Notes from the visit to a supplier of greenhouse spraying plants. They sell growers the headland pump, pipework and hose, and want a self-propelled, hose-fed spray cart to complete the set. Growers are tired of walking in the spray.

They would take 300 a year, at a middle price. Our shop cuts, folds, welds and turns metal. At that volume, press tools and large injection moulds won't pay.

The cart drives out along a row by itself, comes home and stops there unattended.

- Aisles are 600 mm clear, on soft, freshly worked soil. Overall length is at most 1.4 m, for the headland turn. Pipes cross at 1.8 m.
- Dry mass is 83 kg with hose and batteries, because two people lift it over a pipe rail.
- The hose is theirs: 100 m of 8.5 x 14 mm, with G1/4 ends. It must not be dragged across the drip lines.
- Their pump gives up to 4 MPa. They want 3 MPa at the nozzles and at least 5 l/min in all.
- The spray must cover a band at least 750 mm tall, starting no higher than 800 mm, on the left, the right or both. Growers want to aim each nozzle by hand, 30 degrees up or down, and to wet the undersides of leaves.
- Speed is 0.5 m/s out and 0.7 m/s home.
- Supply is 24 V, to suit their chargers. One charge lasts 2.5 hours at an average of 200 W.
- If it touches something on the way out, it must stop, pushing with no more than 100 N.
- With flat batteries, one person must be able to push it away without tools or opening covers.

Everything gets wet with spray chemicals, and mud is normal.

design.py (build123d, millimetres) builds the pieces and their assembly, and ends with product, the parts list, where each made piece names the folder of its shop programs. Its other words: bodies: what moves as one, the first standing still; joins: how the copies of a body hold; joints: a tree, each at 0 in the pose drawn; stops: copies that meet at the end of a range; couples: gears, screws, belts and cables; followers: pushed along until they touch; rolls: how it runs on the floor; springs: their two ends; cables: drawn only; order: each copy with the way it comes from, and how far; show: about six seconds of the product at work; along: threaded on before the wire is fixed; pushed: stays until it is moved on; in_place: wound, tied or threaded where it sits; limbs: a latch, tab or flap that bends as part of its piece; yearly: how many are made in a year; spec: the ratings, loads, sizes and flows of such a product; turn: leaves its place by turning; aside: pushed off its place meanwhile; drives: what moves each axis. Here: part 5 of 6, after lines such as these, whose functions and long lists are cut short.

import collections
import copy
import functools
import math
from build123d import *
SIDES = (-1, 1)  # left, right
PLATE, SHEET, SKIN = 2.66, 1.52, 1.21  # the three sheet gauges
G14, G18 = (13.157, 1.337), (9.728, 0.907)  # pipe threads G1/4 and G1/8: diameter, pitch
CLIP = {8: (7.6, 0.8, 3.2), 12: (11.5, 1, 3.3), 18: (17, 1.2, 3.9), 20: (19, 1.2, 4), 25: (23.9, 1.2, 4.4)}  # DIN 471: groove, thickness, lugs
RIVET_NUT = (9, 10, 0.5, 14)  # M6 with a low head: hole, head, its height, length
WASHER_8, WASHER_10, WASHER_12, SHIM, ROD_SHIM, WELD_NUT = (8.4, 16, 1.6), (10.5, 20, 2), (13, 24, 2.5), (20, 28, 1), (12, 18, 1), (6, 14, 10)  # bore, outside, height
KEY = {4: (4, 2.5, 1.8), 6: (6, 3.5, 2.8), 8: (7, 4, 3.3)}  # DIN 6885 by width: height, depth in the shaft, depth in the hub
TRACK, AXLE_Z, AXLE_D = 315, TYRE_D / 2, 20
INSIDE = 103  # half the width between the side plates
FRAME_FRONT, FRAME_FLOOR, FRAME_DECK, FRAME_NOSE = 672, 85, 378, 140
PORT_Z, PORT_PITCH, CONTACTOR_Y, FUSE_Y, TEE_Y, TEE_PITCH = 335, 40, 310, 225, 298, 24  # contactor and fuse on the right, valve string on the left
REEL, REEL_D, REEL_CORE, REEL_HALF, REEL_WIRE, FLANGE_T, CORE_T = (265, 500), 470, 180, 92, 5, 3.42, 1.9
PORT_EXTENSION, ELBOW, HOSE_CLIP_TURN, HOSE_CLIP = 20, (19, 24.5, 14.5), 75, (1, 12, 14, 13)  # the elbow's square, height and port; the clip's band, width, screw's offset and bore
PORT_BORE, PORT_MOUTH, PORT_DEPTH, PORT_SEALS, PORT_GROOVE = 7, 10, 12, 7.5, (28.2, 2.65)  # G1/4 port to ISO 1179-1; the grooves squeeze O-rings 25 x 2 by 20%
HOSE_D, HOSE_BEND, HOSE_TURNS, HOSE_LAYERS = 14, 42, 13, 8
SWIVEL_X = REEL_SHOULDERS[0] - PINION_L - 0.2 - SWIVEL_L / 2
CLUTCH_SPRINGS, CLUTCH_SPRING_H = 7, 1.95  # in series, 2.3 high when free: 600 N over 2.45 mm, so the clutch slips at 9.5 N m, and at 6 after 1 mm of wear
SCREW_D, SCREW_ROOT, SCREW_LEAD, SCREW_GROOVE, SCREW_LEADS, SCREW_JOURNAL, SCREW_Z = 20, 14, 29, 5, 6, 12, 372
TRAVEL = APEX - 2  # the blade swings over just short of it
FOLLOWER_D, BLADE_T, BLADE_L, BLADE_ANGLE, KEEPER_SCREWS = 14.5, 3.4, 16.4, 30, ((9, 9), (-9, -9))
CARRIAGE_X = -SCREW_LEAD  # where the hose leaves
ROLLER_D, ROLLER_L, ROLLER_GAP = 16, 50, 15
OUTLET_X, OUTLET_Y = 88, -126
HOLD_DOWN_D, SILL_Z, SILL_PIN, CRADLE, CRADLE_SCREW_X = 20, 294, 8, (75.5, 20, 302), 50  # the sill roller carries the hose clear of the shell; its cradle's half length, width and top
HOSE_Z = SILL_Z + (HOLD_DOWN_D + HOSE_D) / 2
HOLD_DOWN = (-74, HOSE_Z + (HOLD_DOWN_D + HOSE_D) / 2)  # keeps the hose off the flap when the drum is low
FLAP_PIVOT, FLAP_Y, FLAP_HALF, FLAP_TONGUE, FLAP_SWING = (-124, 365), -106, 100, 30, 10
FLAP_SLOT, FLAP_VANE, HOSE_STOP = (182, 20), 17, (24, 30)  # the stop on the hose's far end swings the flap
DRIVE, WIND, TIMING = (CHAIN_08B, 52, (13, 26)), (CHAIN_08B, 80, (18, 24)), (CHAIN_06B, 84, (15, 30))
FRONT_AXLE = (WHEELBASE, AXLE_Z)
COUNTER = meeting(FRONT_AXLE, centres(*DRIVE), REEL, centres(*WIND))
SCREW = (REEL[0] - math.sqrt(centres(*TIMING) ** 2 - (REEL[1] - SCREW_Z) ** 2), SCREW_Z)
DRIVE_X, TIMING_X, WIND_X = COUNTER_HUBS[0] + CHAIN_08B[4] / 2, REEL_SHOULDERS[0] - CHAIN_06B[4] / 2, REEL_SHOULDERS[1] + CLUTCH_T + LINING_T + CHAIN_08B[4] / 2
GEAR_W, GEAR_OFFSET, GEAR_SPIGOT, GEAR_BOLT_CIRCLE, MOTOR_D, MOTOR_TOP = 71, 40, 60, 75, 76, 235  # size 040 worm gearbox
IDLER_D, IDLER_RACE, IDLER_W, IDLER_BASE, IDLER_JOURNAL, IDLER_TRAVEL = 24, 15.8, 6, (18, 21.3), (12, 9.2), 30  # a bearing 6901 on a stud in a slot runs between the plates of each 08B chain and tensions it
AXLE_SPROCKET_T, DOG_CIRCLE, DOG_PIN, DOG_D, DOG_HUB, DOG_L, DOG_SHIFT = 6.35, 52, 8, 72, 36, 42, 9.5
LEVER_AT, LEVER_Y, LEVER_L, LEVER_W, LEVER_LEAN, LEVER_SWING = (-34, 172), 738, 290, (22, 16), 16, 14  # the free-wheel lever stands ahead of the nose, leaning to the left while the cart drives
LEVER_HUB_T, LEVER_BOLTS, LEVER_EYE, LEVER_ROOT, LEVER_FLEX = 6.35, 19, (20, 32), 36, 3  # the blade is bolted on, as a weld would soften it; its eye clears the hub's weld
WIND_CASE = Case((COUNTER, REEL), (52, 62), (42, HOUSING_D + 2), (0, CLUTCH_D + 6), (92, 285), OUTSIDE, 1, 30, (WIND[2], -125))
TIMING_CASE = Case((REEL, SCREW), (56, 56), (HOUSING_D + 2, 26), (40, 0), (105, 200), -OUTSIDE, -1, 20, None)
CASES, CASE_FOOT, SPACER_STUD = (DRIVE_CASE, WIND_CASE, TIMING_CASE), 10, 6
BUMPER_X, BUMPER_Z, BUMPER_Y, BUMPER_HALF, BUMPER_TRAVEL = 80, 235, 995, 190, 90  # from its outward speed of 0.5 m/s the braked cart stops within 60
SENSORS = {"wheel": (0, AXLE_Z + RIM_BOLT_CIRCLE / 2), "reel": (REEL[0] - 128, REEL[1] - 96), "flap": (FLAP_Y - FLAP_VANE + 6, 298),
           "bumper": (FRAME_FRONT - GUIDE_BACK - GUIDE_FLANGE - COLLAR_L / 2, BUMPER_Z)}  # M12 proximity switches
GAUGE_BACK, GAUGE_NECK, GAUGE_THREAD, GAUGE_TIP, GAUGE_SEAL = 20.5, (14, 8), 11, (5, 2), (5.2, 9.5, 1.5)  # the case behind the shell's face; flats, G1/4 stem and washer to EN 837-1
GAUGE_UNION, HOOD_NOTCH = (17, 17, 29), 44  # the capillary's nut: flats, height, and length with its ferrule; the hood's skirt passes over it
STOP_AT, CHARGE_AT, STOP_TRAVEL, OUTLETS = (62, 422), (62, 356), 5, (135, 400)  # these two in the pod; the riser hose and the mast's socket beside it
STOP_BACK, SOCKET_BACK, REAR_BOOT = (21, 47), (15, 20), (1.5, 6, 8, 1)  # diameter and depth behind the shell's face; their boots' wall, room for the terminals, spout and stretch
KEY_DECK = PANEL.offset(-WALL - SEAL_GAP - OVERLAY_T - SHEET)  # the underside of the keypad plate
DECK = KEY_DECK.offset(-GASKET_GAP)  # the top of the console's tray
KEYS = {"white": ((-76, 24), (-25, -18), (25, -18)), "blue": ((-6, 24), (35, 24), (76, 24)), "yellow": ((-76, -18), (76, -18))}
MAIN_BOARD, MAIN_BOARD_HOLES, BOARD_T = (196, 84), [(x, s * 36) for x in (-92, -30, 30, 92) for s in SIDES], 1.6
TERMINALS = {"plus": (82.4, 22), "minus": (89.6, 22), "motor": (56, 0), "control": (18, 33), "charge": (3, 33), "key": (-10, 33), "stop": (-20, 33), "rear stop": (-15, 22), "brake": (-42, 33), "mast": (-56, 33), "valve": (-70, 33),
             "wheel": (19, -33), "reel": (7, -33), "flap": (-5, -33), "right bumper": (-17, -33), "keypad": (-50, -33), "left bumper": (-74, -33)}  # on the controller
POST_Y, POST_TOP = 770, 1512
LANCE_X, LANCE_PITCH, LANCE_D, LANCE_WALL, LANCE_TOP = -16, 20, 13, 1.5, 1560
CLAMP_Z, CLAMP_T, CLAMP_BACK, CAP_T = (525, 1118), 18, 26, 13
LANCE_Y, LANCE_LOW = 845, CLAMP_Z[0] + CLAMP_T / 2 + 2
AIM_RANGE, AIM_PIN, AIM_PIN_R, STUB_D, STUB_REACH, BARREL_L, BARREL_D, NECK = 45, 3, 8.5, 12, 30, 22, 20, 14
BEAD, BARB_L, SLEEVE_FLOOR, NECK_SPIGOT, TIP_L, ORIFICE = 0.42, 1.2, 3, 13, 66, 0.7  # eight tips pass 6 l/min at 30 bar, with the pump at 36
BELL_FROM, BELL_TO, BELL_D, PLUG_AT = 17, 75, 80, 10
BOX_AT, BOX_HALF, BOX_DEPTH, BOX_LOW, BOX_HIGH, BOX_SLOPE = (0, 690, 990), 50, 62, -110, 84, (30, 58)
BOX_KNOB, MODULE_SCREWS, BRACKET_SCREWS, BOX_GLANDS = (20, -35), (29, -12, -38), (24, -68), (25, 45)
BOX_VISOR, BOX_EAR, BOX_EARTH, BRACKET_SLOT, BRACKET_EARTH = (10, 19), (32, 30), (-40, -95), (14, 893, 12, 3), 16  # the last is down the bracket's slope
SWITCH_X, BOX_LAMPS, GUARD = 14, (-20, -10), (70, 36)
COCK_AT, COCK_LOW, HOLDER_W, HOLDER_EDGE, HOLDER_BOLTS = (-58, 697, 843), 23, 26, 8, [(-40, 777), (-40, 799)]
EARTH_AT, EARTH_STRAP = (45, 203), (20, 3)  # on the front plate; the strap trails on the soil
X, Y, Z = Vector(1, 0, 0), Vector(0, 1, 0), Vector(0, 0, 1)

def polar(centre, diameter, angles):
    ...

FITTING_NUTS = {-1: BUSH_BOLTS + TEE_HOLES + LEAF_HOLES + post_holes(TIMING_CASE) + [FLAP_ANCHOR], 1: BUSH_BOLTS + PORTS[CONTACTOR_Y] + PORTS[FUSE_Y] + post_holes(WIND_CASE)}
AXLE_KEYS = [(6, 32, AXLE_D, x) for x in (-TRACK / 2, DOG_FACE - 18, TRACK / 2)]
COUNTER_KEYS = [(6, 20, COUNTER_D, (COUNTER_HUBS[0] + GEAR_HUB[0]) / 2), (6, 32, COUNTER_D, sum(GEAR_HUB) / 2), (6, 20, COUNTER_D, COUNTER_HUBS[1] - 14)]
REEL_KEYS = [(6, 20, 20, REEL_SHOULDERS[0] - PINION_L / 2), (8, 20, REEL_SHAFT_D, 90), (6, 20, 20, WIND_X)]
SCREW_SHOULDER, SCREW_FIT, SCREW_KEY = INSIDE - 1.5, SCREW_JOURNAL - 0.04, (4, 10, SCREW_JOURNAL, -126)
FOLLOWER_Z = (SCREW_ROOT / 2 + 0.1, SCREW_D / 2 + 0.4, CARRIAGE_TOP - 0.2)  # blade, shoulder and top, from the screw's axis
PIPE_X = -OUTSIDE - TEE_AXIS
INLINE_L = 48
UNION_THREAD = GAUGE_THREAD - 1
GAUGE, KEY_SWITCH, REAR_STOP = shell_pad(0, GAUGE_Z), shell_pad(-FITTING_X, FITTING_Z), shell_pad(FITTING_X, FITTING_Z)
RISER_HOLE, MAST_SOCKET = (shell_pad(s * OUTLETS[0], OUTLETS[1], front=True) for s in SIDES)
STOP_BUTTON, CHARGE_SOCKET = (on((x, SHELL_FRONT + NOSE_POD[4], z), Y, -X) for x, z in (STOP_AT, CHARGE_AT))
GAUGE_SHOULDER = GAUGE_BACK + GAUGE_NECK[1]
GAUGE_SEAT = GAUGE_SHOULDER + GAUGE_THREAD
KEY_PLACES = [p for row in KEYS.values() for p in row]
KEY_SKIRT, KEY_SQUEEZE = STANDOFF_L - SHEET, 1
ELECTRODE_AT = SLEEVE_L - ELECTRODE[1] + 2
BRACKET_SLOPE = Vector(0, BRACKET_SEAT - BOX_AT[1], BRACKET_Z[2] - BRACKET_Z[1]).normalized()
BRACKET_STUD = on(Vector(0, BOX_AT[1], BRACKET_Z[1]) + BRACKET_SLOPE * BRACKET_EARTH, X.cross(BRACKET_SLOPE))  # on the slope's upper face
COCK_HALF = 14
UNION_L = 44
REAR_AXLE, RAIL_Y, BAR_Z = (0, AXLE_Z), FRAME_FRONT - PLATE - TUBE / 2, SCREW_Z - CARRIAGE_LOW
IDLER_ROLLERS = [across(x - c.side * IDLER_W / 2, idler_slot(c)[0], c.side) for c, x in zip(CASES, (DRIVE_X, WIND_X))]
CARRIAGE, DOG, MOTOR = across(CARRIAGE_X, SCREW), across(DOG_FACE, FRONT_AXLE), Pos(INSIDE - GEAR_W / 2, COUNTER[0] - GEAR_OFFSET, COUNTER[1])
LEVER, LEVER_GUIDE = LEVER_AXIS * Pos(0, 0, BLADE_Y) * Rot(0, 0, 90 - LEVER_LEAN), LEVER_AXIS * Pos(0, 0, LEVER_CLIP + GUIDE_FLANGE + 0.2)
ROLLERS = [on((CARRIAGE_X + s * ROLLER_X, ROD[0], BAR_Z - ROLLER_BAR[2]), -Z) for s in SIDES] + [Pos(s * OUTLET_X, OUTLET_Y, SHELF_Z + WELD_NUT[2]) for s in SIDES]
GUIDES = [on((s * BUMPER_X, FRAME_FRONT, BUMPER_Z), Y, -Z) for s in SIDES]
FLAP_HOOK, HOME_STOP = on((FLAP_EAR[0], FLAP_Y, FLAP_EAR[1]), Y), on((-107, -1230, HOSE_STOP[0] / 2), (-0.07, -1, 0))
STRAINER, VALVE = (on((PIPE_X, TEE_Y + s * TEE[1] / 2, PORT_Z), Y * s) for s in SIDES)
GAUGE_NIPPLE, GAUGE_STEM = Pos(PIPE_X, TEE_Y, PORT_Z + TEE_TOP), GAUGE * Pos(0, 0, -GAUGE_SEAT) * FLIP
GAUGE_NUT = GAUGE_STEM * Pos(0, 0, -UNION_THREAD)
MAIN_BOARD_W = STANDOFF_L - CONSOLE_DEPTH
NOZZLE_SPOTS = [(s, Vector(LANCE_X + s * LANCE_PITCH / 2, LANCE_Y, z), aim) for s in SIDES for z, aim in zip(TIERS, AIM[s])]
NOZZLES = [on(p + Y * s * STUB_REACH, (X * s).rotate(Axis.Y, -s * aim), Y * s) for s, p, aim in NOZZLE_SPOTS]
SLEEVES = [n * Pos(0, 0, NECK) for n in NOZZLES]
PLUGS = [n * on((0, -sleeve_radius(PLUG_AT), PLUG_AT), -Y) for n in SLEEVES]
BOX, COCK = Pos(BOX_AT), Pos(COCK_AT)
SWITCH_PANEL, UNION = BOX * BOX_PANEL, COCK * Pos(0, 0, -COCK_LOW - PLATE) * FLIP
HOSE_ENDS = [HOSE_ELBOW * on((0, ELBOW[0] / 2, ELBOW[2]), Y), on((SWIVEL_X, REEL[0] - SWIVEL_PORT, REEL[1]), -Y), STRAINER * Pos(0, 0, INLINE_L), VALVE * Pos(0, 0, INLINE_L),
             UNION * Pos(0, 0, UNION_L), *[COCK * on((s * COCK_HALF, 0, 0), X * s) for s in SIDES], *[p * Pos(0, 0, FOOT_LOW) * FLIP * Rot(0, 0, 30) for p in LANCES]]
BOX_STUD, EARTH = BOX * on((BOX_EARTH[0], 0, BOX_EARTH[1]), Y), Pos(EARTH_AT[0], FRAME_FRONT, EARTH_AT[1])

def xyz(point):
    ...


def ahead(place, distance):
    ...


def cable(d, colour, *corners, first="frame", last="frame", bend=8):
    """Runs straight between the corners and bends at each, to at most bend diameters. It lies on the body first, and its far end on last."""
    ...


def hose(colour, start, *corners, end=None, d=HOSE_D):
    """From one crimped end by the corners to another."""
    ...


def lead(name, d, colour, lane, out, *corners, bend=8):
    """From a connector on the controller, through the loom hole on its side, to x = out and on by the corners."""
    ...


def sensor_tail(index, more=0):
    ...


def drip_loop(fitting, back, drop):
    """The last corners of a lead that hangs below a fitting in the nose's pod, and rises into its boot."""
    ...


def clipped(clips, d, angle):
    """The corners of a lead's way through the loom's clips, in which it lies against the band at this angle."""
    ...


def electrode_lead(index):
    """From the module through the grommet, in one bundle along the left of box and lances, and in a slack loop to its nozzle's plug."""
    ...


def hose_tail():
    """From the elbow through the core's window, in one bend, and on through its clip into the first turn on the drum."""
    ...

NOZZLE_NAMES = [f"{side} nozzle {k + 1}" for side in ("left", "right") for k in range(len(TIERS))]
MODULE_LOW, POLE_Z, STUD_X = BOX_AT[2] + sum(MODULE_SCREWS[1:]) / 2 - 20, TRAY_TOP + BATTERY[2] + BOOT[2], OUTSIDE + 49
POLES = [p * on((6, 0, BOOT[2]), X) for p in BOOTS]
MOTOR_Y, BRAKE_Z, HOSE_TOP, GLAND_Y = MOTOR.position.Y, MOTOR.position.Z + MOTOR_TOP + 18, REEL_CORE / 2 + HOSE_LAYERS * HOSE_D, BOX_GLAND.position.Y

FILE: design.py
SUPPLY_HOSE = cable(HOSE_D, "yellow", (CARRIAGE_X, REEL[0] - 10, REEL[1] - HOSE_TOP + 7), (CARRIAGE_X, 60, HOSE_Z), (CARRIAGE_X, -185, HOSE_Z), ahead(HOME_STOP, -140), ahead(HOME_STOP, HOSE_STOP[1]), bend=30)
HOSES = [SUPPLY_HOSE, hose_tail(), hose("black", 1, (SWIVEL_X, 105, REEL[1]), (PIPE_X - 4, 105, PORT_Z), end=2),
         hose("yellow", 3, (PIPE_X, 490, PORT_Z), ahead(RISER_HOLE, -90), ahead(RISER_HOLE, 0), ahead(RISER_HOLE, 95), (-150, 790, 520), (-85, 745, 610), (*COCK_AT[:2], 690), end=4),
         hose("black", 5, (-243, COCK_AT[1], COCK_AT[2] - 5), (-243, 735, 655), (-130, 800, 540), (-130, LANCE_Y, 400), (LANCE_X - LANCE_PITCH / 2, LANCE_Y, 400), end=7),
         hose("black", 6, (182, COCK_AT[1], COCK_AT[2] - 5), (182, 735, 655), (98, 800, 540), (98, LANCE_Y, 400), (LANCE_X + LANCE_PITCH / 2, LANCE_Y, 400), end=8),
         cable(4, "black", ahead(GAUGE_NIPPLE, 18), ahead(GAUGE_NIPPLE, 55), (-144, 200, 425), (-144, 90, 480), (-138, -30, 480), (-70, -30, 480),
               ahead(GAUGE_NUT, 90), ahead(GAUGE_NUT, GAUGE_UNION[2]))]
WIRES = [cable(4, "red", POLES[0].position, ahead(POLES[0], 54), (90, 200, POLE_Z), (124, 200, POLE_Z), (120, 176, 280), (118, 176, PORT_Z), (118, FUSE_Y - 28, PORT_Z)),
         cable(4, "black", POLES[1].position, ahead(POLES[1], 38), ahead(POLES[2], 38), POLES[2].position, bend=5),
         cable(4, "red", (118, FUSE_Y + 28, PORT_Z + 5), (118, 270, PORT_Z + 5), (176, 270, PORT_Z), (176, CONTACTOR_Y - 13, PORT_Z), (STUD_X, CONTACTOR_Y - 13, PORT_Z)),

         cable(2.5, "red", (118, FUSE_Y + 28, PORT_Z - 5), (118, 270, PORT_Z - 5), (170, 276, PORT_Z - 22), (170, CONTACTOR_Y, PORT_Z - 22), (170, CONTACTOR_Y, PORT_Z - 2), (STUD_X, CONTACTOR_Y, PORT_Z - 2)),
         lead("plus", 4, "red", 0, 150, (160, 60, 500), *clipped([0], 4, 143), (174, CONTACTOR_Y + 13, 380), (174, CONTACTOR_Y + 13, PORT_Z), (STUD_X, CONTACTOR_Y + 13, PORT_Z)),
         lead("minus", 4, "black", 36, 145, (155, 60, 494), *clipped([0], 4, 184), ahead(POLES[3], 90) + Z * 138, ahead(POLES[3], 90), POLES[3].position),
         lead("control", 4, "grey", 72, 140, (160, 56, 490), *clipped([0], 4, 225), (172, CONTACTOR_Y, 370), (172, CONTACTOR_Y, PORT_Z + 1), (STUD_X, CONTACTOR_Y, PORT_Z + 1)),
         lead("motor", 7, "black", None, 155, (163, 62, 484), *clipped([0, 1], 7, 0), (163, MOTOR_Y, 465), (MOTOR.position.X + MOTOR_D / 2, MOTOR_Y, 465)),
         lead("brake", 4, "grey", 108, 135, (166, 64, 504), *clipped([0, 1], 4, 266), (150, MOTOR_Y, BRAKE_Z), (MOTOR.position.X + 28, MOTOR_Y, BRAKE_Z)),
         lead("mast", 6, "black", 144, 160, (154, 66, 488), *clipped([0, 1], 6, 88), (150, 570, 415), ahead(MAST_SOCKET, -65), ahead(MAST_SOCKET, -20)),
         lead("wheel", 3.5, "grey", 180, 124, (140, 60, 420), (140, 70, 290), (70, 70, 290), (70, 0, 250), sensor_tail(0, 25), sensor_tail(0)),
         lead("reel", 3.5, "grey", 216, 129, (140, 50, 480), (170, 95, SENSORS["reel"][1]), sensor_tail(1, 22), sensor_tail(1)),
         lead("flap", 3.5, "grey", 252, 134, (155, -30, 450), (170, -85, 340), sensor_tail(2, 17), sensor_tail(2)),
         lead("right bumper", 3.5, "grey", 288, 165, (168, 60, 496), *clipped([0, 1], 3.5, 303), (176, 600, 362), sensor_tail(3, 24), sensor_tail(3)),
         lead("rear stop", 4, "grey", 324, 128, (128, -30, 520), (77, -30, 520), (77, -80, 480), ahead(REAR_STOP, -67), ahead(REAR_STOP, -20)),
         lead("charge", 5, "black", 315, 165, (-169, 20, 560), *clipped([3], 5, 270), *clipped([2], 5, 80), (-156, 560, 440), (-70, 612, 412), (-45, FRAME_FRONT + 12, 412),
              *drip_loop(CHARGE_SOCKET, SOCKET_BACK, 38), bend=4),
         lead("key", 4, "grey", 270, 128, (-128, -30, 520), (-77, -30, 520), (-77, -80, 480), ahead(KEY_SWITCH, -67), ahead(KEY_SWITCH, -20)),
         lead("stop", 4, "grey", 90, 135, (-140, 100, 620), (-150, 330, 590), *clipped([2], 4, 150), (-150, 560, 450), (-60, 612, 425), (-25, FRAME_FRONT + 12, 425), *drip_loop(STOP_BUTTON, STOP_BACK, 50)),
         lead("valve", 4, "grey", 0, 145, (-146, 100, 615), (-155, 330, 585), *clipped([2], 4, 10), (PIPE_X, 485, PORT_Z + 38), (PIPE_X, VALVE.position.Y + INLINE_L / 2 + 30, PORT_Z + 38)),
         lead("left bumper", 3.5, "grey", 180, 155, (-152, 100, 610), (-160, 330, 580), *clipped([2], 3.5, 260), (-174, 600, 400), sensor_tail(4, 24), sensor_tail(4)),
         cable(6, "black", ahead(MAST_SOCKET, 48), ahead(MAST_SOCKET, 85), (40, 770, 560), (22, 790, 740), (78, 775, 800), (78, 755, 885), (45, 745, 838),
               (BOX_GLANDS[0], GLAND_Y, 838), (BOX_GLANDS[0], GLAND_Y, 905), (BOX_GLANDS[0], 720, 925), (BOX_GLANDS[0], 720, MODULE_LOW)),
         cable(2, "grey", DECK.from_local_coords((*TERMINALS["keypad"], MAIN_BOARD_W + BOARD_T)), KEY_DECK.from_local_coords((*TERMINALS["keypad"], -KEY_SKIRT - BOARD_T))),
         *[cable(1.5, "red", ahead(p, -depth), ahead(p, -depth - 14), (p.position.X, ahead(p, -depth - 14).Y, MODULE_LOW + 40))
           for p, depth in [(SWITCH_PANEL * Pos(SWITCH_X + dx, -8), 20 + SKIN) for dx in (-4, 4)]],
         *[cable(3, "grey", ahead(p, -SKIN - 1), ahead(p, -24), (p.position.X, ahead(p, -24).Y, MODULE_LOW + 40)) for p in [SWITCH_PANEL * Pos(x, -4) for x in BOX_LAMPS]],
         *[electrode_lead(k) for k in range(len(NOZZLES))],
         *[cable(2.5, "white", *[(sleeve * Pos(0, -r, z)).position for r, z in ((17.2, PLUG_AT + 5), (17.2, 25), (18.4, 45), (18.4, ELECTRODE_AT - 7))], first=name, last=name)
           for name, sleeve in zip(NOZZLE_NAMES, SLEEVES)]]  # each plug's insulated tail lies along the wall, to the electrode's tab
BOND, CAP_LUG = ahead(BRACKET_STUD, -PLATE - 1), Vector(LANCE_X, LANCE_Y + CAP_T + 1.5, CLAMP_Z[0])
EARTHS = [cable(2.5, "green", (-25, BOX_AT[1] + 14, MODULE_LOW), (-25, BOX_AT[1] + 14, MODULE_LOW - 20), (BOX_EARTH[0], BOX_AT[1] + 22, BOX_STUD.position.Z + 12), ahead(BOX_STUD, 18), ahead(BOX_STUD, 8)),
          cable(3, "green", (BRACKET_SCREWS[0], BOX_AT[1] - PLATE - 4, BOX_AT[2] + BRACKET_SCREWS[1]), (BRACKET_SCREWS[0], 670, 922), (32, 676, 850), (34, 690, 812), (26, 712, 750), (48, 712, 750),
                (38, 694, 812), (34, 686, 830), (31, 700, 790), (2, 700, 790), ahead(BRACKET_STUD, -24), ahead(BRACKET_STUD, -PLATE - 2.75)),  # its spare length hangs in a hank
          cable(3, "green", BOND + BRACKET_SLOPE * 4.8, ahead(BRACKET_STUD, -PLATE - 4) + BRACKET_SLOPE * 25, (-14, 746, 808), (-15, 746, 755), (-16, POST_Y, 735), (-16, POST_Y, 610), (-58, 815, 560),
                (-58, CAP_LUG.Y, CAP_LUG.Z), CAP_LUG - X * 4.2),
          cable(3, "green", CAP_LUG + X * 4.2, CAP_LUG + X * 34, (26, LANCE_Y - 10, 490), (26, 800, 440), (26, 790, 280), (EARTH_AT[0], 720, EARTH_AT[1]), (EARTH_AT[0], FRAME_FRONT + EARTH_STRAP[1] + 4, EARTH_AT[1]))]
TIE_STRAPS = [cable(9, "black", (-20, POST_Y - 24, CLAMP_Z[1] + 22), (34, POST_Y - 28, CLAMP_Z[1] + 26), (24, LANCE_Y + 20, CLAMP_Z[1] + 28), (-66, LANCE_Y + 20, CLAMP_Z[1] + 30), (-36, POST_Y - 26, CLAMP_Z[1] + 34),
                    (8, POST_Y - 26, CLAMP_Z[1] + 45), (38, POST_Y - 20, 1260), (50, POST_Y - 15, 1325), bend=3),  # rubber, round post, lances and leads
              cable(6, "black", (3, POST_Y - 35, CLAMP_Z[1] + 42), (-8, POST_Y - 33, 1255), (32, POST_Y - 33, 1255), (10, POST_Y - 35, CLAMP_Z[1] + 42)),  # the bow of its knot
              *[cable(d, "black", (-6, POST_Y - 37, CLAMP_Z[1] + 34), (-34, POST_Y - 44, CLAMP_Z[1] + rise), (x, POST_Y - 46, CLAMP_Z[1] + z)) for d, rise, x, z in ((6, 8, -42, -3), (3, 20, -66, -3))],  # its loose ends
              cable(2, "black", (72, 770, 832), (68, 768, 812), (56, 764, 762)),  # the tail of the tie on the supply lead's loop
              cable(1.5, "orange", (-108, 5, 744), (-112, 6, 746), (-122, 6.5, 745), (-135, 3.5, 741), (-149, -4.5, 733.5), (-158.5, -13, 725), (-162, -19, 719.5)),  # a thin cord, from the window's corner over the hood's left shoulder
              cable(1.5, "black", *[(*p, 812) for p in polar((36, 692), 17, range(0, 421, 60))])]  # round the earth lead's hank


# ---------------------------------------------------------------- The product


def each(name, *numbers):
    """Copies by their numbers; one number alone means all up to it."""
    return [f"{name}-{n}" for n in (numbers if len(numbers) > 1 else range(1, numbers[0] + 1))]


def put(copies, way, travel):
    return {"put": [copies] if isinstance(copies, str) else copies, "from": xyz(Vector(way).normalized()), "travel": travel}


def by_way(copies, *moves):
    return {"put": [copies] if isinstance(copies, str) else copies, "path": [xyz(m) for m in moves]}


def swung(axis, angle):
    return {"at": xyz((0, *axis)), "axis": xyz(X), "angle": angle}


def both(copies, travel, way=X):
    """The first half goes on from the left, the second from the right."""
    return [put(copies[:len(copies) // 2], -way, travel), put(copies[len(copies) // 2:], way, travel)]


def group(name, first, *steps):
    return {"group": name, "steps": [{"put": [first]}, *steps]}


def hinge(name, point, axis=X, parent="frame", **more):
    return {"name": name, "type": "hinge", "on": parent, "moves": name, "at": xyz(point), "axis": xyz(axis), **more}


def thread(male, size, start, end):
    return {"male": male, "d": size[0], "pitch": size[1], "from": xyz(start), "to": xyz(end)}


def unit(name, material, finish, grams, *threads, **more):
    return {"bought": name, "material": material, "finish": finish, "grams": grams, **({"threads": list(threads)} if threads else {}), **more}


def normal(place):
    return Plane(place).z_dir


def nozzle_steps(k):
    """One nozzle is built on the bench; it goes on its stub later."""
    n, way = k + 1, normal(NOZZLES[k])
    return group(NOZZLE_NAMES[k], f"Nozzle sleeve-{n}", put(f"Nozzle bell-{n}", -way, 90), put(f"Nozzle body-{n}", -way, 20), put(f"Sleeve washer-{n}", way, 90), put(f"Tip washer-{n}", way, 90),
                 put(f"Nozzle tip-{n}", way, 100), put(f"@electrode {n}", way, 20), put(f"Lead plug-{n}", normal(PLUGS[k]), 15))


def threaded(chain):
    """A chain is laid round its sprockets and closed with its joining link."""
    return {"put": [f"{chain} chain-1"], "in_place": "threaded"}


def hose_end(k):
    return put([f"Hose nipple-{k + 1}", f"Hose ferrule-{k + 1}"], normal(HOSE_ENDS[k]), 12)


STEEL, COIL, STAINLESS, ACETAL, BRONZE, ALLOY, SOFT_ALLOY = "mild steel S235", "steel DC01", "stainless steel 304", "acetal (POM)", "phosphor bronze", "aluminium 6061-T6", "aluminium 5052-H32"
GREY, ZINC_PLATED, BRIGHT, BLACK, WHITE = "#2f3133 paint", "zinc steel", "stainless steel", "black plastic", "white plastic"
MADE = [(STEEL, GREY, "Side plate, Front plate, Nose rail, Lower rail, Bumper guide, Lever gate, Outrigger, Upright, Cross tube, Mast arm, Mast socket, Socket floor, Rear axle, Flap, Gear steady"),
        (COIL, GREY, "Rear plate, Console tray"), (ALLOY, GREY, "Reel rim, Reel hub"),
        (SOFT_ALLOY, GREY, "Reel flange, Reel core, Battery tray, Battery strap, Battery bar, Drive tray, Drive lid, Winding tray, Winding lid, Timing tray, Timing lid"), (STEEL, "#1c2026 paint", "Handle"),
        ("steel C45", ZINC_PLATED, "Front axle, Countershaft, Axle sprocket, Dog collar, Clutch disc"), ("free-cutting steel 11SMnPb30", ZINC_PLATED, "Bumper collar"),
        (STAINLESS, BRIGHT, "Bumper bow, Bumper rod, Bumper spring, Post, Lance, Lance cap, Lance foot, Stub, Electrode, Box front, Box back, Box cover, Box bracket, Cock holder, Aim washer, Follower keeper"),
        (STAINLESS, BRIGHT, "Flap spring, Sill cradle, Dog spring, Dog fork, Lever hub, Lever shaft"),
        ("stainless steel 303", BRIGHT, "Reel shaft, Guide rod, Sill pin, Idler stud"), ("stainless spring steel 301", BRIGHT, "Drag leaf, Dog lever"),
        (ALLOY, "aluminium", "Bearing housing, Roller bar, Lance clamp, Clamp cap"), (SOFT_ALLOY, "aluminium", "Keypad plate"),
        ("brass C360", "brass", "Swivel, Port boss, Tee block"), ("brass CC754S", "#1c2026 paint", "Nozzle body"),
        (BRONZE, "bronze", "Screw bush, Follower"), ("phenolic laminate", "brown plastic", "Clutch lining"), ("rubber EPDM", "black rubber", "Battery buffer"), ("foam", "black rubber", "Keypad gasket, Window seal"),
        (ACETAL, BLACK, "Drag pad, Carriage, Hold down roller, Sill roller, Spring seat"), (ACETAL, WHITE, "Roller"), ("PP", WHITE, "Nozzle sleeve, Nozzle bell"),
        ("HDPE", "#b81d1d plastic", "Shell"), ("HDPE", "#e9e5d2 plastic", "Hood"), ("PET", "#8f918e plastic", "Keypad overlay"), ("PA12", "#b3262b plastic", "Switch guard"),
        ("ABS", "#34363a plastic", "Switch plate"), ("FR4", "green plastic", "Keypad board, Controller board")]
# Screws in metal go in with medium thread locker, pipe threads with sealant. The clamping bolts and the clutch have lock nuts.
STANDARD = {"CLINCH M6": "Plate nut, Steady nut, Tray nut, Strap nut, Box nut, Knob nut, Earth nut, Bar nut", "CLINCH M5": "Fitting nut, Cover nut, Tail nut, Bond nut, Cradle nut, Holder nut", "CLINCH M4": "Console nut, Return nut",
            "STANDOFF M3x8": "Controller standoff, Keypad standoff", "ISO4762 M6x12": "Housing screw", "ISO4762 M6x30": "Boss screw", "ISO4762 M5x25": "Bar screw, Cap screw", "ISO4762 M5x60": "Tee screw",
            "ISO7380 M5x6": "Leaf screw, Cradle screw", "ISO7380 M5x8": "Contactor screw, Case screw, Bond screw", "ISO7380 M5x10": "Bush screw", "ISO7380 M5x12": "Cover screw",
            "ISO7380 M6x10": "Knob screw", "ISO7380 M6x16": "Clip screw", "ISO7380 M4x8": "Keypad screw, Module screw, Return screw", "ISO7380 M4x10": "Keeper screw", "ISO7380 M3x6": "Controller screw, Keypad board screw",
            "ISO4017 M6x10": "Tray bolt, Strap bolt, Bar bolt, Box bolt, Steady bolt, Lever bolt", "ISO4017 M6x12": "Gear bolt, Earth bolt, Fork bolt", "ISO4017 M6x16": "Bracket bolt", "ISO4017 M8x12": "Idler bolt", "ISO4017 M8x16": "Socket bolt", "ISO4017 M8x35": "Handle bolt",
            "ISO4017 M5x10": "Holder bolt", "ISO4026 M6x8": "Collar screw", "TAPPING 2.9x9.5": "Gauge screw", "ISO4035 M20x1.5": "Clutch nut", "ISO4035 M12x1": "Switch nut", "ISO4035 M8": "Lock nut",
            "ISO7089 M8": "Idler washer", "ISO7089 M10": "Tip washer", "ISO7089 M12": "Flap washer", "ISO2338 3x8": "Stop pin", "GLAND M12": "Box gland"}
M5, M6 = (5, 0.8), (6, 1)
IDLE_WHEEL, DRIVE_WHEEL = "pneumatic wheel 3.00-4, 260 x 85, block tread, ball bearings, bore 20, 150 kg", "pneumatic drive wheel 3.00-4, 260 x 85, block tread, keyed hub 20, 150 kg"
GEARMOTOR = "worm gearbox motor 24 V 250 W 3000 rpm, 25:1, hollow shaft 18, with 24 V spring brake 1 N m"
FREEWHEEL, HOSE_END, GAUGE_UNIT = "freewheel sprocket 08B-1, 18 teeth, bore 18, keyway 6", "crimped swivel hose end G1/4 with captive FKM seal, for 8.5 x 14 spray hose", "panel pressure gauge 50, 0 to 5 MPa, front flange, back entry G1/4"
STRAINER_UNIT, VALVE_UNIT, COCK_UNIT = "line strainer G1/4, 80 mesh, 5 MPa", "solenoid valve G1/4, 2/2 closed at rest, 24 V 10 W, 5 MPa, FKM", "three-way ball cock G1/4, 5 MPa"
STOP_UNIT, SOCKET_UNIT = "emergency stop button 22 mm, 40 mm head, latching, 1 NC, 24 V 3 A, IP67", "charging socket 20 mm, 3 poles, 24 V 5 A, IP67, with cap"
REAR_STOP_UNIT = "stop button 20 mm, fluted knob, push to latch and pull to reset, 1 NC, 24 V 3 A, IP65"
CONNECTOR_UNIT = "sealed circular connector 20 mm, 3 poles, 24 V 5 A, IP67, panel socket with potted lead and keyed cable plug"
BONDED_UNIT = "bonded seal G 1/4, 13.74 x 20.57 x 2.03, FKM on stainless, 400 bar"
INLINE_THREADS = thread(True, G14, (0, 0, 0), (0, 0, -9)), thread(False, G14, (0, 0, INLINE_L), (0, 0, INLINE_L - 11))
BOUGHT = {
    **{name: unit("round weld nut M6, 14 x 10", "steel", GREY, 9, thread(False, M6, (0, 0, 0), (0, 0, WELD_NUT[2]))) for name in ("Stay nut", "Shelf nut")},
    **{name: unit(f"hexagon spacer M5 x {length}, with a {SPACER_STUD} mm stud, 8 across flats, brass", "brass", "brass", round(0.46 * length, 1),
                  thread(True, M5, (0, 0, -1.2), (0, 0, -SPACER_STUD)), thread(False, M5, (0, 0, length), (0, 0, length - 8)))
       for name, length in (("Case foot", CASE_FOOT), ("Case post", WIND_CASE.depth), ("Short case post", TIMING_CASE.depth))},
    "Dog pin": unit("hardened dowel pin 8 m6 x 24, steel, ISO 8734", "hardened steel, 60 HRC", "steel", 9.4), "Wheel shim": unit("shim ring 20 x 28 x 1, steel, DIN 988", "steel", "steel", 2.4),
    "Rod shim": unit("shim ring 12 x 18 x 1, steel, DIN 988", "steel", "steel", 1.1),
    **{name: unit("flanged composite bush 12 x 14 x 12, flange 20", "steel", ZINC_PLATED, 4.9) for name in ("Guide bush", "Lever bush")},
    "Cover washer": unit("large washer ISO7093 M5, 15 x 1, stainless", STAINLESS, BRIGHT, 1.2),
    "Loom clip": unit("push-mount nylon clip for a 16 mm bundle, 12 wide, for a 6.4 hole", "PA6", BLACK, 1.6), "Battery pad": unit("self-adhesive foam pad 40 x 40 x 6, closed-cell EPDM with a smooth skin", "foam", "black rubber", 1.5),
    "Bar pad": unit("self-adhesive rubber buffer 25 x 25 x 20, EPDM 40 Shore", "rubber EPDM", "black rubber", 14),
    "Terminal boot": unit("insulating boot for a 12 mm battery terminal, with a side spout", "rubber EPDM", "black rubber", 3),
    **{name: unit("blind rivet nut M6, low head, stainless", STAINLESS, BRIGHT, 4, thread(False, M6, (0, 0, -5), (0, 0, -RIVET_NUT[3]))) for name in ("Bracket nut", "Clip nut")},
    "Hose clip": unit("P-clip 13 mm, band 12 wide, rubber-lined stainless, M6", STAINLESS, BRIGHT, 5), "Edge trim": unit("rubber edge trim, U 5 x 8 for 2 mm sheet, cut 39 long", "rubber EPDM", "black rubber", 1.3),
    "Port extension": unit(f"hexagon extension G1/4, male to female, {PORT_EXTENSION} long, 22 across flats, 5 MPa", "brass", "brass", 65,
                           thread(True, G14, (0, 0, 0), (0, 0, -PORT_DEPTH)), thread(False, G14, (0, 0, PORT_EXTENSION), (0, 0, PORT_EXTENSION - 11))),
    "Bonded seal ring": unit(BONDED_UNIT, STAINLESS, BRIGHT, 2), "Bonded seal lip": unit(BONDED_UNIT, "rubber FKM", "black rubber", 0.2),
    "Hose elbow": unit("adjustable elbow G1/4, male to female, with FKM seal, 5 MPa", "brass", "brass", 60, thread(True, G14, (0, 0, 0), (0, 0, -9)),
                       thread(False, G14, (0, ELBOW[0] / 2, ELBOW[2]), (0, ELBOW[0] / 2 - 11, ELBOW[2]))),
    "Weld nut": unit("weld nut DIN 929 M8", "steel", GREY, 6, thread(False, (8, 1.25), (0, 0, 0), (0, 0, 6.5))),
    "Idle rim": unit(IDLE_WHEEL, "steel", "#c9c9c4 paint", 810), "Idle tyre": unit(IDLE_WHEEL, "rubber", "#33302b rubber", 1080), "Wheel bearings": unit(IDLE_WHEEL, "steel", "steel", 240),
    "Drive rim": unit(DRIVE_WHEEL, "steel", "#c9c9c4 paint", 1000), "Drive tyre": unit(DRIVE_WHEEL, "rubber", "#33302b rubber", 1080),
    **{name: unit(f"shaft circlip DIN 471 {d} x {CLIP[d][1]}, groove {CLIP[d][0]} x {CLIP[d][1] + 0.1:.1f}", "spring steel", "blackened steel", round(d * d / 300, 1), flexible=True)
       for d, names in ((8, "Sill"), (12, "Screw, Rod, Idler, Lever"), (18, "Countershaft"), (20, "Wheel, Axle, Swivel"), (25, "Reel")) for name in (n + " circlip" for n in names.split(", "))},
    **{name: unit(f"parallel key DIN6885 A {w} x {KEY[w][0]} x {length}, steel C45", "steel", "steel", round(w * KEY[w][0] * length / 130))
       for name, (w, length, *_) in (("Axle key", AXLE_KEYS[0]), ("Pinion key", COUNTER_KEYS[0]), ("Gear key", COUNTER_KEYS[1]), ("Reel key", REEL_KEYS[0]), ("Drum key", REEL_KEYS[1]), ("Screw key", SCREW_KEY))},
    **{name: unit(f"sealed ball bearing {size}", "bearing steel 100Cr6", "steel", grams)
       for size, rings in (("6204-2RS, 20 x 47 x 14", {"Axle bearing outer": 76, "Axle bearing inner": 30}), ("6005-2RS, 25 x 47 x 12", {"Reel bearing outer": 56, "Reel bearing inner": 24}),
                           ("6901-2RS, 12 x 24 x 6", {"Idler roller": 8, "Idler race": 3})) for name, grams in rings.items()},
    "Sprocket bush": unit("flanged sintered bush 20 x 26 x 15, flange 32 x 3", "sintered bronze", "bronze", 28),
    "Clamp knob": unit("star knob 32, M6x16 stud, DIN 6336", "steel", BLACK, 16, thread(True, M6, (0, 0, 0), (0, 0, -16))),
    "Lever knob": unit("ball knob with brass insert DIN 319 E25, M6, black", "bakelite", BLACK, 13, thread(False, M6, (0, 0, 0), (0, 0, 9))),
    **{name: unit("fluted knob 26, M6x10 stud", "steel", BLACK, 10, thread(True, M6, (0, 0, 0), (0, 0, -10))) for name in ("Box knob", "Bar knob")},
    "Aim nut": unit("fluted knob nut 22, M8", "brass", BLACK, 7, thread(False, (8, 1.25), (0, 0, 0), (0, 0, 11))),
    "Gear case": unit(GEARMOTOR, "aluminium", "#8d9499 paint", 1900,
                      *[thread(False, M6, (*p, face), (*p, floor)) for face, floor in ((0, -12), (-GEAR_W, 12 - GEAR_W)) for p in polar((0, 0), GEAR_BOLT_CIRCLE, (45, 135, 225, 315))]),
    "Gear output": unit(GEARMOTOR, "steel", "steel", 270), "Motor": unit(GEARMOTOR, "steel", "black paint", 2970), "Motor brake": unit(GEARMOTOR, "steel", ZINC_PLATED, 400),
    "Drive pinion": unit("sprocket 08B-1, 13 teeth, bore 18, keyway 6", "steel", "blackened steel", 230), "Clutch sprocket": unit("plate sprocket 08B-1, 24 teeth, ground faces, bronze-bushed bore 32", "steel", "steel", 360),
    "Freewheel hub": unit(FREEWHEEL, "steel", "steel", 200), "Freewheel sprocket": unit(FREEWHEEL, "steel", "blackened steel", 210),
    "Timing pinion": unit("sprocket 06B-1, 15 teeth, bore 20, keyway 6, hub 34 x 25", "steel", "blackened steel", 140),
    "Screw sprocket": unit("sprocket 06B-1, 30 teeth, bore 12, keyway 4, hub 32 x 12.5", "steel", "blackened steel", 290),
    **{name: unit(f"roller chain {size}, simplex, {drive[1]} links with joining link", "steel", "blackened steel", round(drive[1] * drive[0][0] * per_mm))
       for name, size, drive, per_mm in (("Drive chain", "08B-1", DRIVE, 0.69), ("Winding chain", "08B-1", WIND, 0.69), ("Timing chain", "06B-1", TIMING, 0.41))},
    "Clutch spring": unit("disc spring DIN 2093 C, 40 x 20.4 x 1, free height 2.3", "spring steel", "blackened steel", 7),
    "Supply hose": unit("spray hose 8.5 x 14, 100 m, 5 MPa", "rubber NBR", "#d9a916 rubber", 14000, tube=HOSE_D),
    "Swivel seal": {"bought": "ORING 16.5x2", "material": "rubber FKM"}, "Boss seal": {"bought": "ORING 25x2", "material": "rubber FKM"}, "Stub seal": {"bought": "ORING 9.5x1.5", "material": "rubber FKM"},
    "Stay bush": unit("rubber bush 8 x 13 x 9", "rubber NBR", "black rubber", 1),
    "Spring anchor": unit("spring anchor pin M5, with a head, stainless", STAINLESS, BRIGHT, 4, thread(True, M5, (0, 0, 0), (0, 0, -6))),
    "Hose stop": unit("split clamp-on hose stop 24 x 30 with a tapered nose, for 14 mm hose", "PA6", BLACK, 9),
    "Traverse screw": unit("self-reversing level-wind screw 20 x 29 lead, 174 stroke, 5 mm groove, hardened stainless, journals 12", "stainless steel 420, hardened to 50 HRC", BRIGHT, 450),
    "Shaft plug": unit("sealing screw plug M12x1.5, stainless, hexagon socket 6, with captive FKM seal", STAINLESS, BRIGHT, 13, thread(True, (12, 1.5), (0, 0, 0), (0, 0, -12))),
    **{name: unit(f"shoulder screw 8 x {ROLLER_L}, M6, ISO 7379, stainless", STAINLESS, BRIGHT, 26, thread(True, M6, (0, 0, -2.6), (0, 0, -11))) for name in ("Swivel stay", "Roller screw")},
    "Proximity switch": unit("inductive proximity sensor M12x1, 24 V NPN, 4 mm, IP67", "brass", "chrome", 25, thread(True, (12, 1), (0, 0, 0.8), (0, 0, 44))),
    "Reel switch": unit("inductive proximity sensor M12x1, factor 1 (full range on aluminium), flush, 24 V NPN, 6 mm, IP67", "brass", "chrome", 25, thread(True, (12, 1), (0, 0, 0.8), (0, 0, 44))),
    "Strainer head": unit(STRAINER_UNIT, "brass", "brass", 170, *INLINE_THREADS), "Strainer bowl": unit(STRAINER_UNIT, "PA6", BLACK, 30),
    "Valve body": unit(VALVE_UNIT, "brass", "brass", 190, *INLINE_THREADS), "Valve coil": unit(VALVE_UNIT, "PA6", BLACK, 170),
    "Gauge nipple": unit("crimped capillary hose end G1/8 with captive FKM seal, for 2 x 4 hose, 10 MPa", "brass", "brass", 14, thread(True, G18, (0, 0, 0), (0, 0, -7))),
    "Gauge union": unit("crimped capillary hose end with G1/4 swivel nut for a gauge, for 2 x 4 hose, 10 MPa", "brass", "brass", 26, thread(False, G14, (0, 0, 0), (0, 0, UNION_THREAD + GAUGE_SEAL[2]))),
    "Gauge washer": unit("gauge sealing washer EN 837-1 for G1/4, 5.2 x 9.5 x 1.5, copper", "copper", "copper", 0.7),
    "Hose nipple": unit(HOSE_END, "brass", "brass", 22, thread(True, G14, (0, 0, 0), (0, 0, -8))), "Hose ferrule": unit(HOSE_END, STAINLESS, BRIGHT, 9),
    "Battery": unit("lithium iron phosphate battery 12.8 V 30 Ah, 175 x 166 x 125, 30 A, with built-in protection, for two in series and for lead chargers up to 14.6 V a block", "ABS", "#45484c plastic", 4000),
    "Contactor": unit("DC contactor 24 V 50 A, coil 3 W", "PA6", BLACK, 180), "Fuse holder": unit("sealed two-way fuse holder with 32 V blade fuses, 30 A and 7.5 A", "PA6", BLACK, 40),
    "Gauge case": unit(GAUGE_UNIT, STAINLESS, "chrome", 105, thread(True, G14, (0, 0, -GAUGE_SHOULDER), (0, 0, -GAUGE_SEAT))),
    "Gauge dial": unit(GAUGE_UNIT, "aluminium", "white paint", 4), "Gauge pointer": unit(GAUGE_UNIT, "aluminium", "black paint", 0.2),
    "Gauge glass": unit(GAUGE_UNIT, "PC", "clear", 2),
    "Key switch": unit("key switch 20 mm, off-on, 24 V 3 A, IP67, with potted lead", "zinc", "chrome", 35, thread(True, (20, 1), (0, 0, 0), (0, 0, -11))),
    "Charging socket": unit(SOCKET_UNIT, "PA6", BLACK, 20, thread(True, (20, 1), (0, 0, 0), (0, 0, -11))), "Socket cap": unit(SOCKET_UNIT, "PA6", BLACK, 3),
    "Mast connector": unit(CONNECTOR_UNIT, "PA6", BLACK, 20, thread(True, (20, 1), (0, 0, 0), (0, 0, -11))), "Mast plug": unit(CONNECTOR_UNIT, "PA6", BLACK, 22),
    "Gland nut": unit("lock nut M12x1.5 for a cable gland", "PA6", BLACK, 1, thread(False, (12, 1.5), (0, 0, 0), (0, 0, 5))),
    "Panel nut": unit("panel nut M20x1", "brass", "chrome", 6, thread(False, (20, 1), (0, 0, 0), (0, 0, 4))),
    "Stop switch": unit(STOP_UNIT, "PA6", "yellow plastic", 35, thread(True, (22, 1.5), (0, 0, 0), (0, 0, -14))), "Stop head": unit(STOP_UNIT, "PA6", "red plastic", 12),
    "Stop nut": unit("ring nut M22x1.5", "PA6", BLACK, 2, thread(False, (22, 1.5), (0, 0, 0), (0, 0, 6))),
    "Stop boot": unit("rear sealing boot for a 21 mm switch body, with a side spout for a 4 mm lead", "rubber EPDM", "black rubber", 6),
    "Socket boot": unit("rear sealing boot for a 15 mm socket body, with a side spout for a 5 mm lead", "rubber EPDM", "black rubber", 2),
    "Rear stop switch": unit(REAR_STOP_UNIT, "PA6", BLACK, 20, thread(True, (20, 1), (0, 0, 0), (0, 0, -11))), "Rear stop knob": unit(REAR_STOP_UNIT, "PA6", BLACK, 9),
    "Cover pad": unit("self-adhesive rubber washer 8.2 x 18 x 2.5", "rubber EPDM", "black rubber", 0.6), "Cover spacer": unit("spacer sleeve 5.3 x 8 x 6, stainless", STAINLESS, BRIGHT, 1.3),
    "Nose grommet": unit("rubber grommet for a 24 mm hole, 24 x 16, 4 mm panel", "rubber EPDM", "black rubber", 4),
    "Box grommet": unit("rubber grommet for a 20 mm hole, 20 x 15, 1.2 mm panel", "rubber EPDM", "black rubber", 2),
    "Loom grommet": unit("rubber grommet for a 35 mm hole, 35 x 28, 2.5 mm panel", "rubber EPDM", "black rubber", 5),
    **{name: unit("end plug for square tube 25 x 25 x 1.5", "LDPE", BLACK, 4) for name in ("Post plug", "Cross tube plug")}, "Bumper plug": unit("end plug for round tube 19 x 1.6", "LDPE", BLACK, 2),
    "Nozzle tip": unit(f"hollow-cone spray tip {ORIFICE}, 0.75 l/min at 3 MPa, with drip stop, G1/8 stem, hexagon 14 at its head", "brass", "brass", 38, thread(True, G18, (0, 0, 0), (0, 0, -8))),
    "Sleeve washer": unit("rubber washer 13 x 20 x 2, FKM 70 Shore", "rubber FKM", "black rubber", 0.7),
    "Lead plug": unit("sealed high-voltage lead plug, 6 kV, with a moulded-on silicone tail and 2.8 mm receptacle", "TPE", "#e6dcb4 plastic", 8),
    "Electrode tab": unit("weld tab 2.8 x 0.5 x 14, stainless", STAINLESS, BRIGHT, 0.2),
    "Voltage module": unit("potted high-voltage supply module 24 V 5 W, 4.5 kV, current-limited", "epoxy", BLACK, 190,
                           *[thread(False, (4, 0.7), (s * MODULE_SCREWS[0], SKIN, z), (s * MODULE_SCREWS[0], SKIN + 9, z)) for s in SIDES for z in MODULE_SCREWS[1:]]),
    "Toggle switch": unit("toggle switch 12 mm, 24 V 5 A", "PA6", BLACK, 25, thread(True, (12, 0.75), (0, 0, 0), (0, 0, 10))),
    "Switch boot": unit("sealing boot with nut M12x0.75", "silicone", "black rubber", 5, thread(False, (12, 0.75), (0, 0, 0), (0, 0, 7))),
    "Lamp": unit("pilot lamp 5 mm, LED 24 V, with two-core lead", "PC", "#d8d8cf plastic", 1),
    "Cock body": unit(COCK_UNIT, "brass", "black paint", 130, thread(False, G14, (0, 0, -COCK_LOW), (0, 0, 9 - COCK_LOW)), *[thread(False, G14, (s * COCK_HALF, 0, 0), (s * (COCK_HALF - 9), 0, 0)) for s in SIDES]),
    "Cock handle": unit(COCK_UNIT, "PA6", BLACK, 8),
    **{name: unit("cable tie 3.6 x 140, nylon, black", "PA6", BLACK, 0.6, flexible=True) for name in ("Loom tie", "Lance tie")},
    "Earth strap": unit("trailing earth strap 20 x 3 x 250, conductive rubber with a copper braid and an M6 eyelet", "rubber NBR", "black rubber", 24),
    "Cock union": unit("swivel adapter G1/4, male to female", "brass", "chrome", 55, thread(True, G14, (0, 0, 0), (0, 0, -10)), thread(False, G14, (0, 0, UNION_L), (0, 0, UNION_L - 10))),
}
PIECES = {**{name: {"folder": name.lower().replace(" ", "_"), "material": material, "finish": finish} for material, finish, names in MADE for name in names.split(", ")},
          **{f"{name} key": {"folder": "keypad_key", "material": "silicone", "finish": f"{colour} rubber"} for name, colour in (("White", "#d8d6cf"), ("Blue", "#8d9dba"), ("Yellow", "#c9bd86"))},
          **{name: {"bought": size, **({"material": STAINLESS} if size.startswith(("ISO", "TAPPING")) else {})} for size, names in STANDARD.items() for name in names.split(", ")}, **BOUGHT}
PIECES["Lever guide"] = PIECES["Bumper guide"]  # the same tube
for name in ("Box nut", "Knob nut", "Return nut", "Bond nut", "Holder nut", "Cradle nut"):
    PIECES[name].update(material="hardened stainless steel A286", finish=BRIGHT)  # the clinch nuts that are made for stainless sheet
PIECES["Drag leaf"]["flexible"] = PIECES["Keypad overlay"]["flexible"] = True
UP, EIGHT = DECK.z_dir, range(len(NOZZLES))
NOZZLE_PIECES = ("Nozzle body", "Nozzle sleeve", "Nozzle bell", "Electrode", "Electrode tab", "Sleeve washer", "Tip washer", "Nozzle tip", "Lead plug")
KEY_COPIES = [name for colour, row in KEYS.items() for name in each(colour.title() + " key", len(row))]
PLATE_FITTINGS = each("Fitting nut", len(FITTING_NUTS[-1])), each("Fitting nut", len(FITTING_NUTS[-1]) + len(FITTING_NUTS[1]))[len(FITTING_NUTS[-1]):]


def joined(kind, first, second):
    """Pairs the copies off; the shorter list serves the longer in equal runs."""
    first, second = ([c] if isinstance(c, str) else c for c in (first, second))
    count = max(len(first), len(second))
    return [[first[k * len(first) // count], second[k * len(second) // count], kind] for k in range(count)]


product = {
    "name": "Hose-fed greenhouse spray cart",
    "yearly": 300,
    "pieces": PIECES,
    "bodies": {
        "frame": [],
        "drive": ["Gear output-1", "Countershaft-1", "Gear key-1", *each("Pinion key", 2), *each("Countershaft circlip", 2), "Drive pinion-1", "Freewheel hub-1"], "freewheel": ["Freewheel sprocket-1"],
        "front axle": ["Front axle-1", *each("Axle key", 3), *each("Axle circlip", 3), *each("Axle bearing inner", 2), *each("Drive rim", 2), *each("Drive tyre", 2),
                       *each("Wheel shim", 3, 4), *each("Wheel circlip", 3, 4), "Spring seat-1"],
        "axle sprocket": ["Axle sprocket-1", "Sprocket bush-1"], "dog": ["Dog collar-1", *each("Dog pin", 3)],
        "lever": ["Lever shaft-1", "Lever circlip-1", "Dog fork-1", *each("Fork bolt", 2), "Lever hub-1", *each("Lever bolt", 2), "Dog lever-1", "Lever knob-1", "Knob screw-1"],
        "left wheel": ["Idle rim-1", "Idle tyre-1"], "right wheel": ["Idle rim-2", "Idle tyre-2"],
        "reel": ["Reel core-1", "Reel shaft-1", "Supply hose-1", "Drum key-1", *each("Clutch spring", CLUTCH_SPRINGS), *each("Clutch nut", 2), "Timing pinion-1", "Swivel circlip-1", "Shaft plug-1",
                 "Port boss-1", "Boss screw-1", "Bonded seal ring-1", "Bonded seal lip-1", "Port extension-1", "Hose elbow-1", "Hose nipple-1", "Hose ferrule-1", "Clip nut-1", "Hose clip-1", "Clip screw-1",
                 *[c for name in ("Edge trim", "Reel flange", "Reel rim", "Reel hub", "Reel key", "Reel bearing inner", "Reel circlip", "Clutch disc", "Clutch lining", "Swivel seal", "Boss seal") for c in each(name, 2)]],
        "slip clutch": ["Clutch sprocket-1"], "screw": ["Traverse screw-1", "Screw key-1", "Screw sprocket-1", "Screw circlip-1"],
        "follower": ["Follower-1"], "carriage": ["Carriage-1", "Follower keeper-1", *each("Keeper screw", 2), "Roller bar-1", *each("Bar screw", 2), *each("Roller screw", 2)],
        **{f"roller {n}": [f"Roller-{n}"] for n in (1, 2, 3, 4)}, **{f"idler {n}": [f"Idler roller-{n}"] for n in (1, 2)},
        "hold-down roller": ["Hold down roller-1"], "sill roller": ["Sill roller-1"], "flap": ["Flap-1"],
        "bumper": ["Bumper bow-1", *each("Bumper plug", 2), *each("Bumper rod", 2), *each("Bumper collar", 4), *each("Collar screw", 4)],
        "cock": ["Cock handle-1"], "stop button": ["Stop head-1"], "rear stop": ["Rear stop knob-1"], "gauge pointer": ["Gauge pointer-1"],
        **{NOZZLE_NAMES[k]: [f"{name}-{k + 1}" for name in NOZZLE_PIECES] for k in EIGHT},
    },
    "joins": [
        # MIG welds on the frame, TIG on the aluminium drum and on stainless; the bumper's rods stand in their guides for it. Each bell is welded to its sleeve by ultrasound.
        *[j for name in ("Rear plate", "Front plate", "Console tray", "Rear axle", "Cross tube") for j in joined("weld", name + "-1", each("Side plate", 2))],
        *joined("weld", each("Outrigger", 4), each("Side plate", 2)), *joined("weld", each("Upright", 4), each("Outrigger", 4)), *joined("weld", each("Weld nut", 2), "Cross tube-1"),
        *[[rail, plate, "weld"] for rail in ("Nose rail-1", "Lower rail-1") for plate in ("Front plate-1", *each("Side plate", 2))], *joined("weld", each("Bumper guide", 2), "Nose rail-1"),
        *joined("weld", "Lever guide-1", ["Lower rail-1", "Front plate-1"]), *joined("weld", "Lever gate-1", "Mast socket-1"), *joined("weld", "Lever hub-1", "Lever shaft-1"),
        *joined("weld", each("Bumper guide", 2), "Front plate-1"), *joined("weld", "Stay nut-1", "Side plate-1"), *joined("weld", each("Shelf nut", 2), "Rear plate-1"),
        *joined("weld", each("Mast arm", 2), "Front plate-1"), *joined("weld", each("Mast arm", 2) + each("Weld nut", 3, 4) + ["Socket floor-1"], "Mast socket-1"),
        *joined("weld", each("Reel flange", 2), "Reel core-1"), *joined("weld", each("Reel rim", 2), each("Reel flange", 2)), *joined("weld", each("Reel hub", 2), each("Reel flange", 2)),

        *joined("weld", each("Bumper rod", 2), "Bumper bow-1"), *[j for name, n in (("Lance cap", 2), ("Lance foot", 2), ("Stub", 8)) for j in joined("weld", each(name, n), each("Lance", 2))],
        *joined("weld", each("Nozzle bell", 8), each("Nozzle sleeve", 8)), *joined("weld", each("Electrode tab", 8), each("Electrode", 8)), *joined("weld", "Box back-1", "Box front-1"),
        *joined("press", each("Plate nut", 12), each("Side plate", 2)), *[[nut, f"Side plate-{k}", "press"] for k in (1, 2) for nut in PLATE_FITTINGS[k - 1]],
        *joined("press", each("Cradle nut", 2), "Sill cradle-1"), *joined("press", each("Bar nut", 4), each("Side plate", 2, 1)), *joined("press", each("Terminal boot", 4), each("Battery", 2)),
        *joined("press", each("Cover nut", 8), each("Upright", 4) * 2), *joined("snap", each("Loom clip", 4), each("Upright", 3, 4, 2, 1)),
        *joined("press", each("Steady nut", 2) + each("Tail nut", 2), "Gear steady-1"), *joined("press", each("Guide bush", 4), each("Bumper guide", 2) * 2), *joined("press", each("Lever bush", 2), "Lever guide-1"),
        *joined("press", each("Console nut", 4) + each("Controller standoff", 8), "Console tray-1"), *joined("press", each("Keypad standoff", 7), "Keypad plate-1"),
        *joined("press", each("Tray nut", 4) + each("Strap nut", 2), "Battery tray-1"), *joined("glue", each("Lamp", 2), "Box front-1"),
        *joined("press", each("Box nut", 2) + each("Knob nut", 2) + ["Return nut-1"], "Box front-1"), *joined("press", ["Bond nut-1", *each("Holder nut", 2)], "Box bracket-1"), *joined("press", "Earth nut-1", "Front plate-1"),
        *joined("press", each("Axle bearing outer", 2) + each("Reel bearing outer", 2), each("Bearing housing", 4)),
        *joined("press", "Sprocket bush-1", "Axle sprocket-1"), *joined("press", each("Dog pin", 3), "Dog collar-1"), *joined("press", each("Stop pin", 8), each("Stub", 8)),
        *joined("snap", each("Electrode", 8), each("Nozzle sleeve", 8)), *joined("snap", each("Lead plug", 8), each("Nozzle sleeve", 8)), *joined("press", "Post plug-1", "Post-1"),
        *joined("press", each("Cross tube plug", 2), "Cross tube-1"), *joined("press", each("Bumper plug", 2), "Bumper bow-1"), *joined("crimp", each("Bracket nut", 2), "Post-1"),
        *joined("crimp", "Clip nut-1", "Reel core-1"), *joined("glue", each("Edge trim", 2), "Reel core-1"),
        *joined("glue", each("Cover pad", 8), each("Upright", 4) * 2), *joined("glue", each("Battery buffer", 3), "Battery tray-1"), *joined("glue", ["Keypad overlay-1", "Keypad gasket-1"], "Keypad plate-1"),
        *joined("glue", "Window seal-1", "Keypad overlay-1"),
        *joined("crimp", "Gauge glass-1", "Gauge case-1"), *joined("glue", each("Battery pad", 2), "Battery strap-1"), *joined("glue", each("Bar pad", 3), each("Battery bar", 1, 1, 2)),
        *joined("press", "Stay bush-1", ["Swivel-1", "Swivel stay-1"]), *joined("press", ["Stop boot-1", "Socket boot-1"], ["Stop switch-1", "Charging socket-1"]),
        *joined("clamp", each("Lance foot", 2) + each("Lance", 2), each("Clamp cap", 2)), *joined("tie", ["Loom tie-1", "Lance tie-1"], "Lance-2"),
        *joined("linked", "Supply hose-1", "Reel core-1"),
    ],
    "joints": [
        hinge("drive", (INSIDE - GEAR_W / 2, *COUNTER), -X), hinge("front axle", (0, *FRONT_AXLE), -X), hinge("reel", (0, *REEL), -X), hinge("screw", (0, *SCREW), -X),
        hinge("left wheel", (-TRACK / 2, *REAR_AXLE), -X), hinge("right wheel", (TRACK / 2, *REAR_AXLE), -X),
        {**hinge("dog", DOG, -X, "front axle"), "type": "slide", "range": [0, DOG_SHIFT]},
        hinge("lever", LEVER, Y, range=[0, LEVER_SWING], after={"lever spring": LEVER_FLEX}, holds_by=["Dog lever-1", "Lever gate-1"]),
        hinge("axle sprocket", (DRIVE_X, *FRONT_AXLE), -X, "front axle", after={"lever spring": LEVER_FLEX, "lever": LEVER_SWING}, holds_by=["Dog pin-1", "Axle sprocket-1"]),
        hinge("freewheel", (WIND_X, *COUNTER), -X, "drive", holds_by=["Freewheel hub-1", "Freewheel sprocket-1"]),  # it grips on the way home and overruns on the way out
        hinge("slip clutch", (WIND_X, *REEL), -X, "reel", holds_by=["Clutch lining-1", "Clutch sprocket-1"]),
        {**hinge("carriage", CARRIAGE), "type": "slide", "range": [-TRAVEL - CARRIAGE_X, TRAVEL - CARRIAGE_X]},
        hinge("follower", CARRIAGE * Pos(FOLLOWER_Z[1] + 5, 0, 0), -Z, "carriage", range=[0, 2 * BLADE_ANGLE]),
        *[hinge(f"roller {k + 1}", ahead(p, ROLLER_L / 2), Z, "carriage" if k < 2 else "frame") for k, p in enumerate(ROLLERS)],
        *[hinge(f"idler {k + 1}", ahead(p, IDLER_W / 2)) for k, p in enumerate(IDLER_ROLLERS)],
        hinge("hold-down roller", (0, *HOLD_DOWN)), hinge("sill roller", (0, OUTLET_Y, SILL_Z)), hinge("flap", (0, *FLAP_PIVOT), range=[0, FLAP_SWING]),
        {**hinge("bumper", GUIDES[0], -Y), "type": "slide", "range": [0, BUMPER_TRAVEL]},
        *[{**hinge(name, ahead(p, 10), -normal(p)), "type": "slide", "range": [0, STOP_TRAVEL]} for name, p in (("stop button", STOP_BUTTON), ("rear stop", REAR_STOP))],
        hinge("gauge pointer", ahead(GAUGE, 4), normal(GAUGE), range=[-155, 115], holds_by="load"),
        hinge("cock", ahead(COCK, 11), Z, range=[-90, 90], holds_by=["Cock handle-1", "Cock body-1"]),
        *[hinge(NOZZLE_NAMES[k], NOZZLES[k], Y * -s, range=[-AIM_RANGE - aim, AIM_RANGE - aim], holds_by=[f"Aim washer-{k + 1}", f"Nozzle body-{k + 1}"]) for k, (s, _, aim) in enumerate(NOZZLE_SPOTS)],
    ],
    "stops": [
        {"joint": "dog", "at": 0, "between": ["Dog collar-1", "Axle circlip-2"]}, {"joint": "dog", "at": DOG_SHIFT, "between": ["Dog collar-1", "Spring seat-1"]},
        *[{"joint": "lever", "at": end, "between": ["lever spring", "Lever gate-1"]} for end in (0, LEVER_SWING)],
        {"joint": "bumper", "at": 0, "between": ["Bumper collar-3", "Guide bush-3"]}, {"joint": "bumper", "at": BUMPER_TRAVEL, "between": ["Bumper collar-1", "Guide bush-1"]},
        *[{"joint": "flap", "at": end, "between": ["Flap-1", "Rear plate-1"]} for end in (0, FLAP_SWING)],
        *[{"joint": NOZZLE_NAMES[k], "at": s * AIM_RANGE - NOZZLE_SPOTS[k][2], "between": [f"Nozzle body-{k + 1}", f"Stop pin-{k + 1}"]} for k in EIGHT for s in SIDES],
    ],
    "couples": [
        {"follows": "front axle", "drive": "drive", "between": ["Axle sprocket-1", "Drive pinion-1"], "belt": "Drive chain-1", "ratio": DRIVE[2][0] / DRIVE[2][1]},
        {"follows": "reel", "drive": "drive", "between": ["Clutch sprocket-1", "Freewheel sprocket-1"], "belt": "Winding chain-1",
         "ratio": WIND[2][0] / WIND[2][1]},
        {"follows": "screw", "drive": "reel", "between": ["Screw sprocket-1", "Timing pinion-1"], "belt": "Timing chain-1", "ratio": TIMING[2][0] / TIMING[2][1]},
        {"follows": "carriage", "drive": "screw", "ratio": SCREW_LEAD / 360, "between": ["Follower-1", "Traverse screw-1"]},  # one stroke; the other groove brings it back
    ],
    "followers": [{"joint": "follower", "between": ["Follower-1", "Traverse screw-1"], "pushed": True},  # the groove swings the blade over at each end
                  {"joint": "dog", "between": ["Dog collar-1", "Dog fork-1"], "toward": -1}],
    "limbs": [{"name": "lever spring", "of": "Dog lever-1", "box": [[LEVER_ROOT, -LEVER_W[0], -1], [LEVER_L + LEVER_W[1], LEVER_W[0], PLATE + 1]], "range": [0, LEVER_FLEX],
               "at": xyz(LEVER * Pos(LEVER_ROOT, 0, PLATE / 2)), "axis": xyz(-Plane(LEVER).y_dir), "with": ["Lever knob-1", "Knob screw-1"]},
              *[{"name": f"key {k + 1}", "of": name, "box": [[-7, -7, -1.5], [7, 7, 4]], "range": [0, 4], "at": xyz(KEY_DECK.from_local_coords((x - 7, v, 2.5))), "axis": xyz(DECK.y_dir)}
                for k, (name, (x, v)) in enumerate(zip(KEY_COPIES, KEY_PLACES))]],
    "rolls": {"along": [0, 1, 0], "wheels": [["front axle", "Drive tyre-1"], ["front axle", "Drive tyre-2"], ["left wheel", "Idle tyre-1"], ["right wheel", "Idle tyre-2"]], "driven_by": "front axle"},
    "drives": [{"joint": "drive", "by": ["Gear case-1", "Gear output-1"], "rated": 15.9, "peak": 25, "speed": 720, "brake": True}],
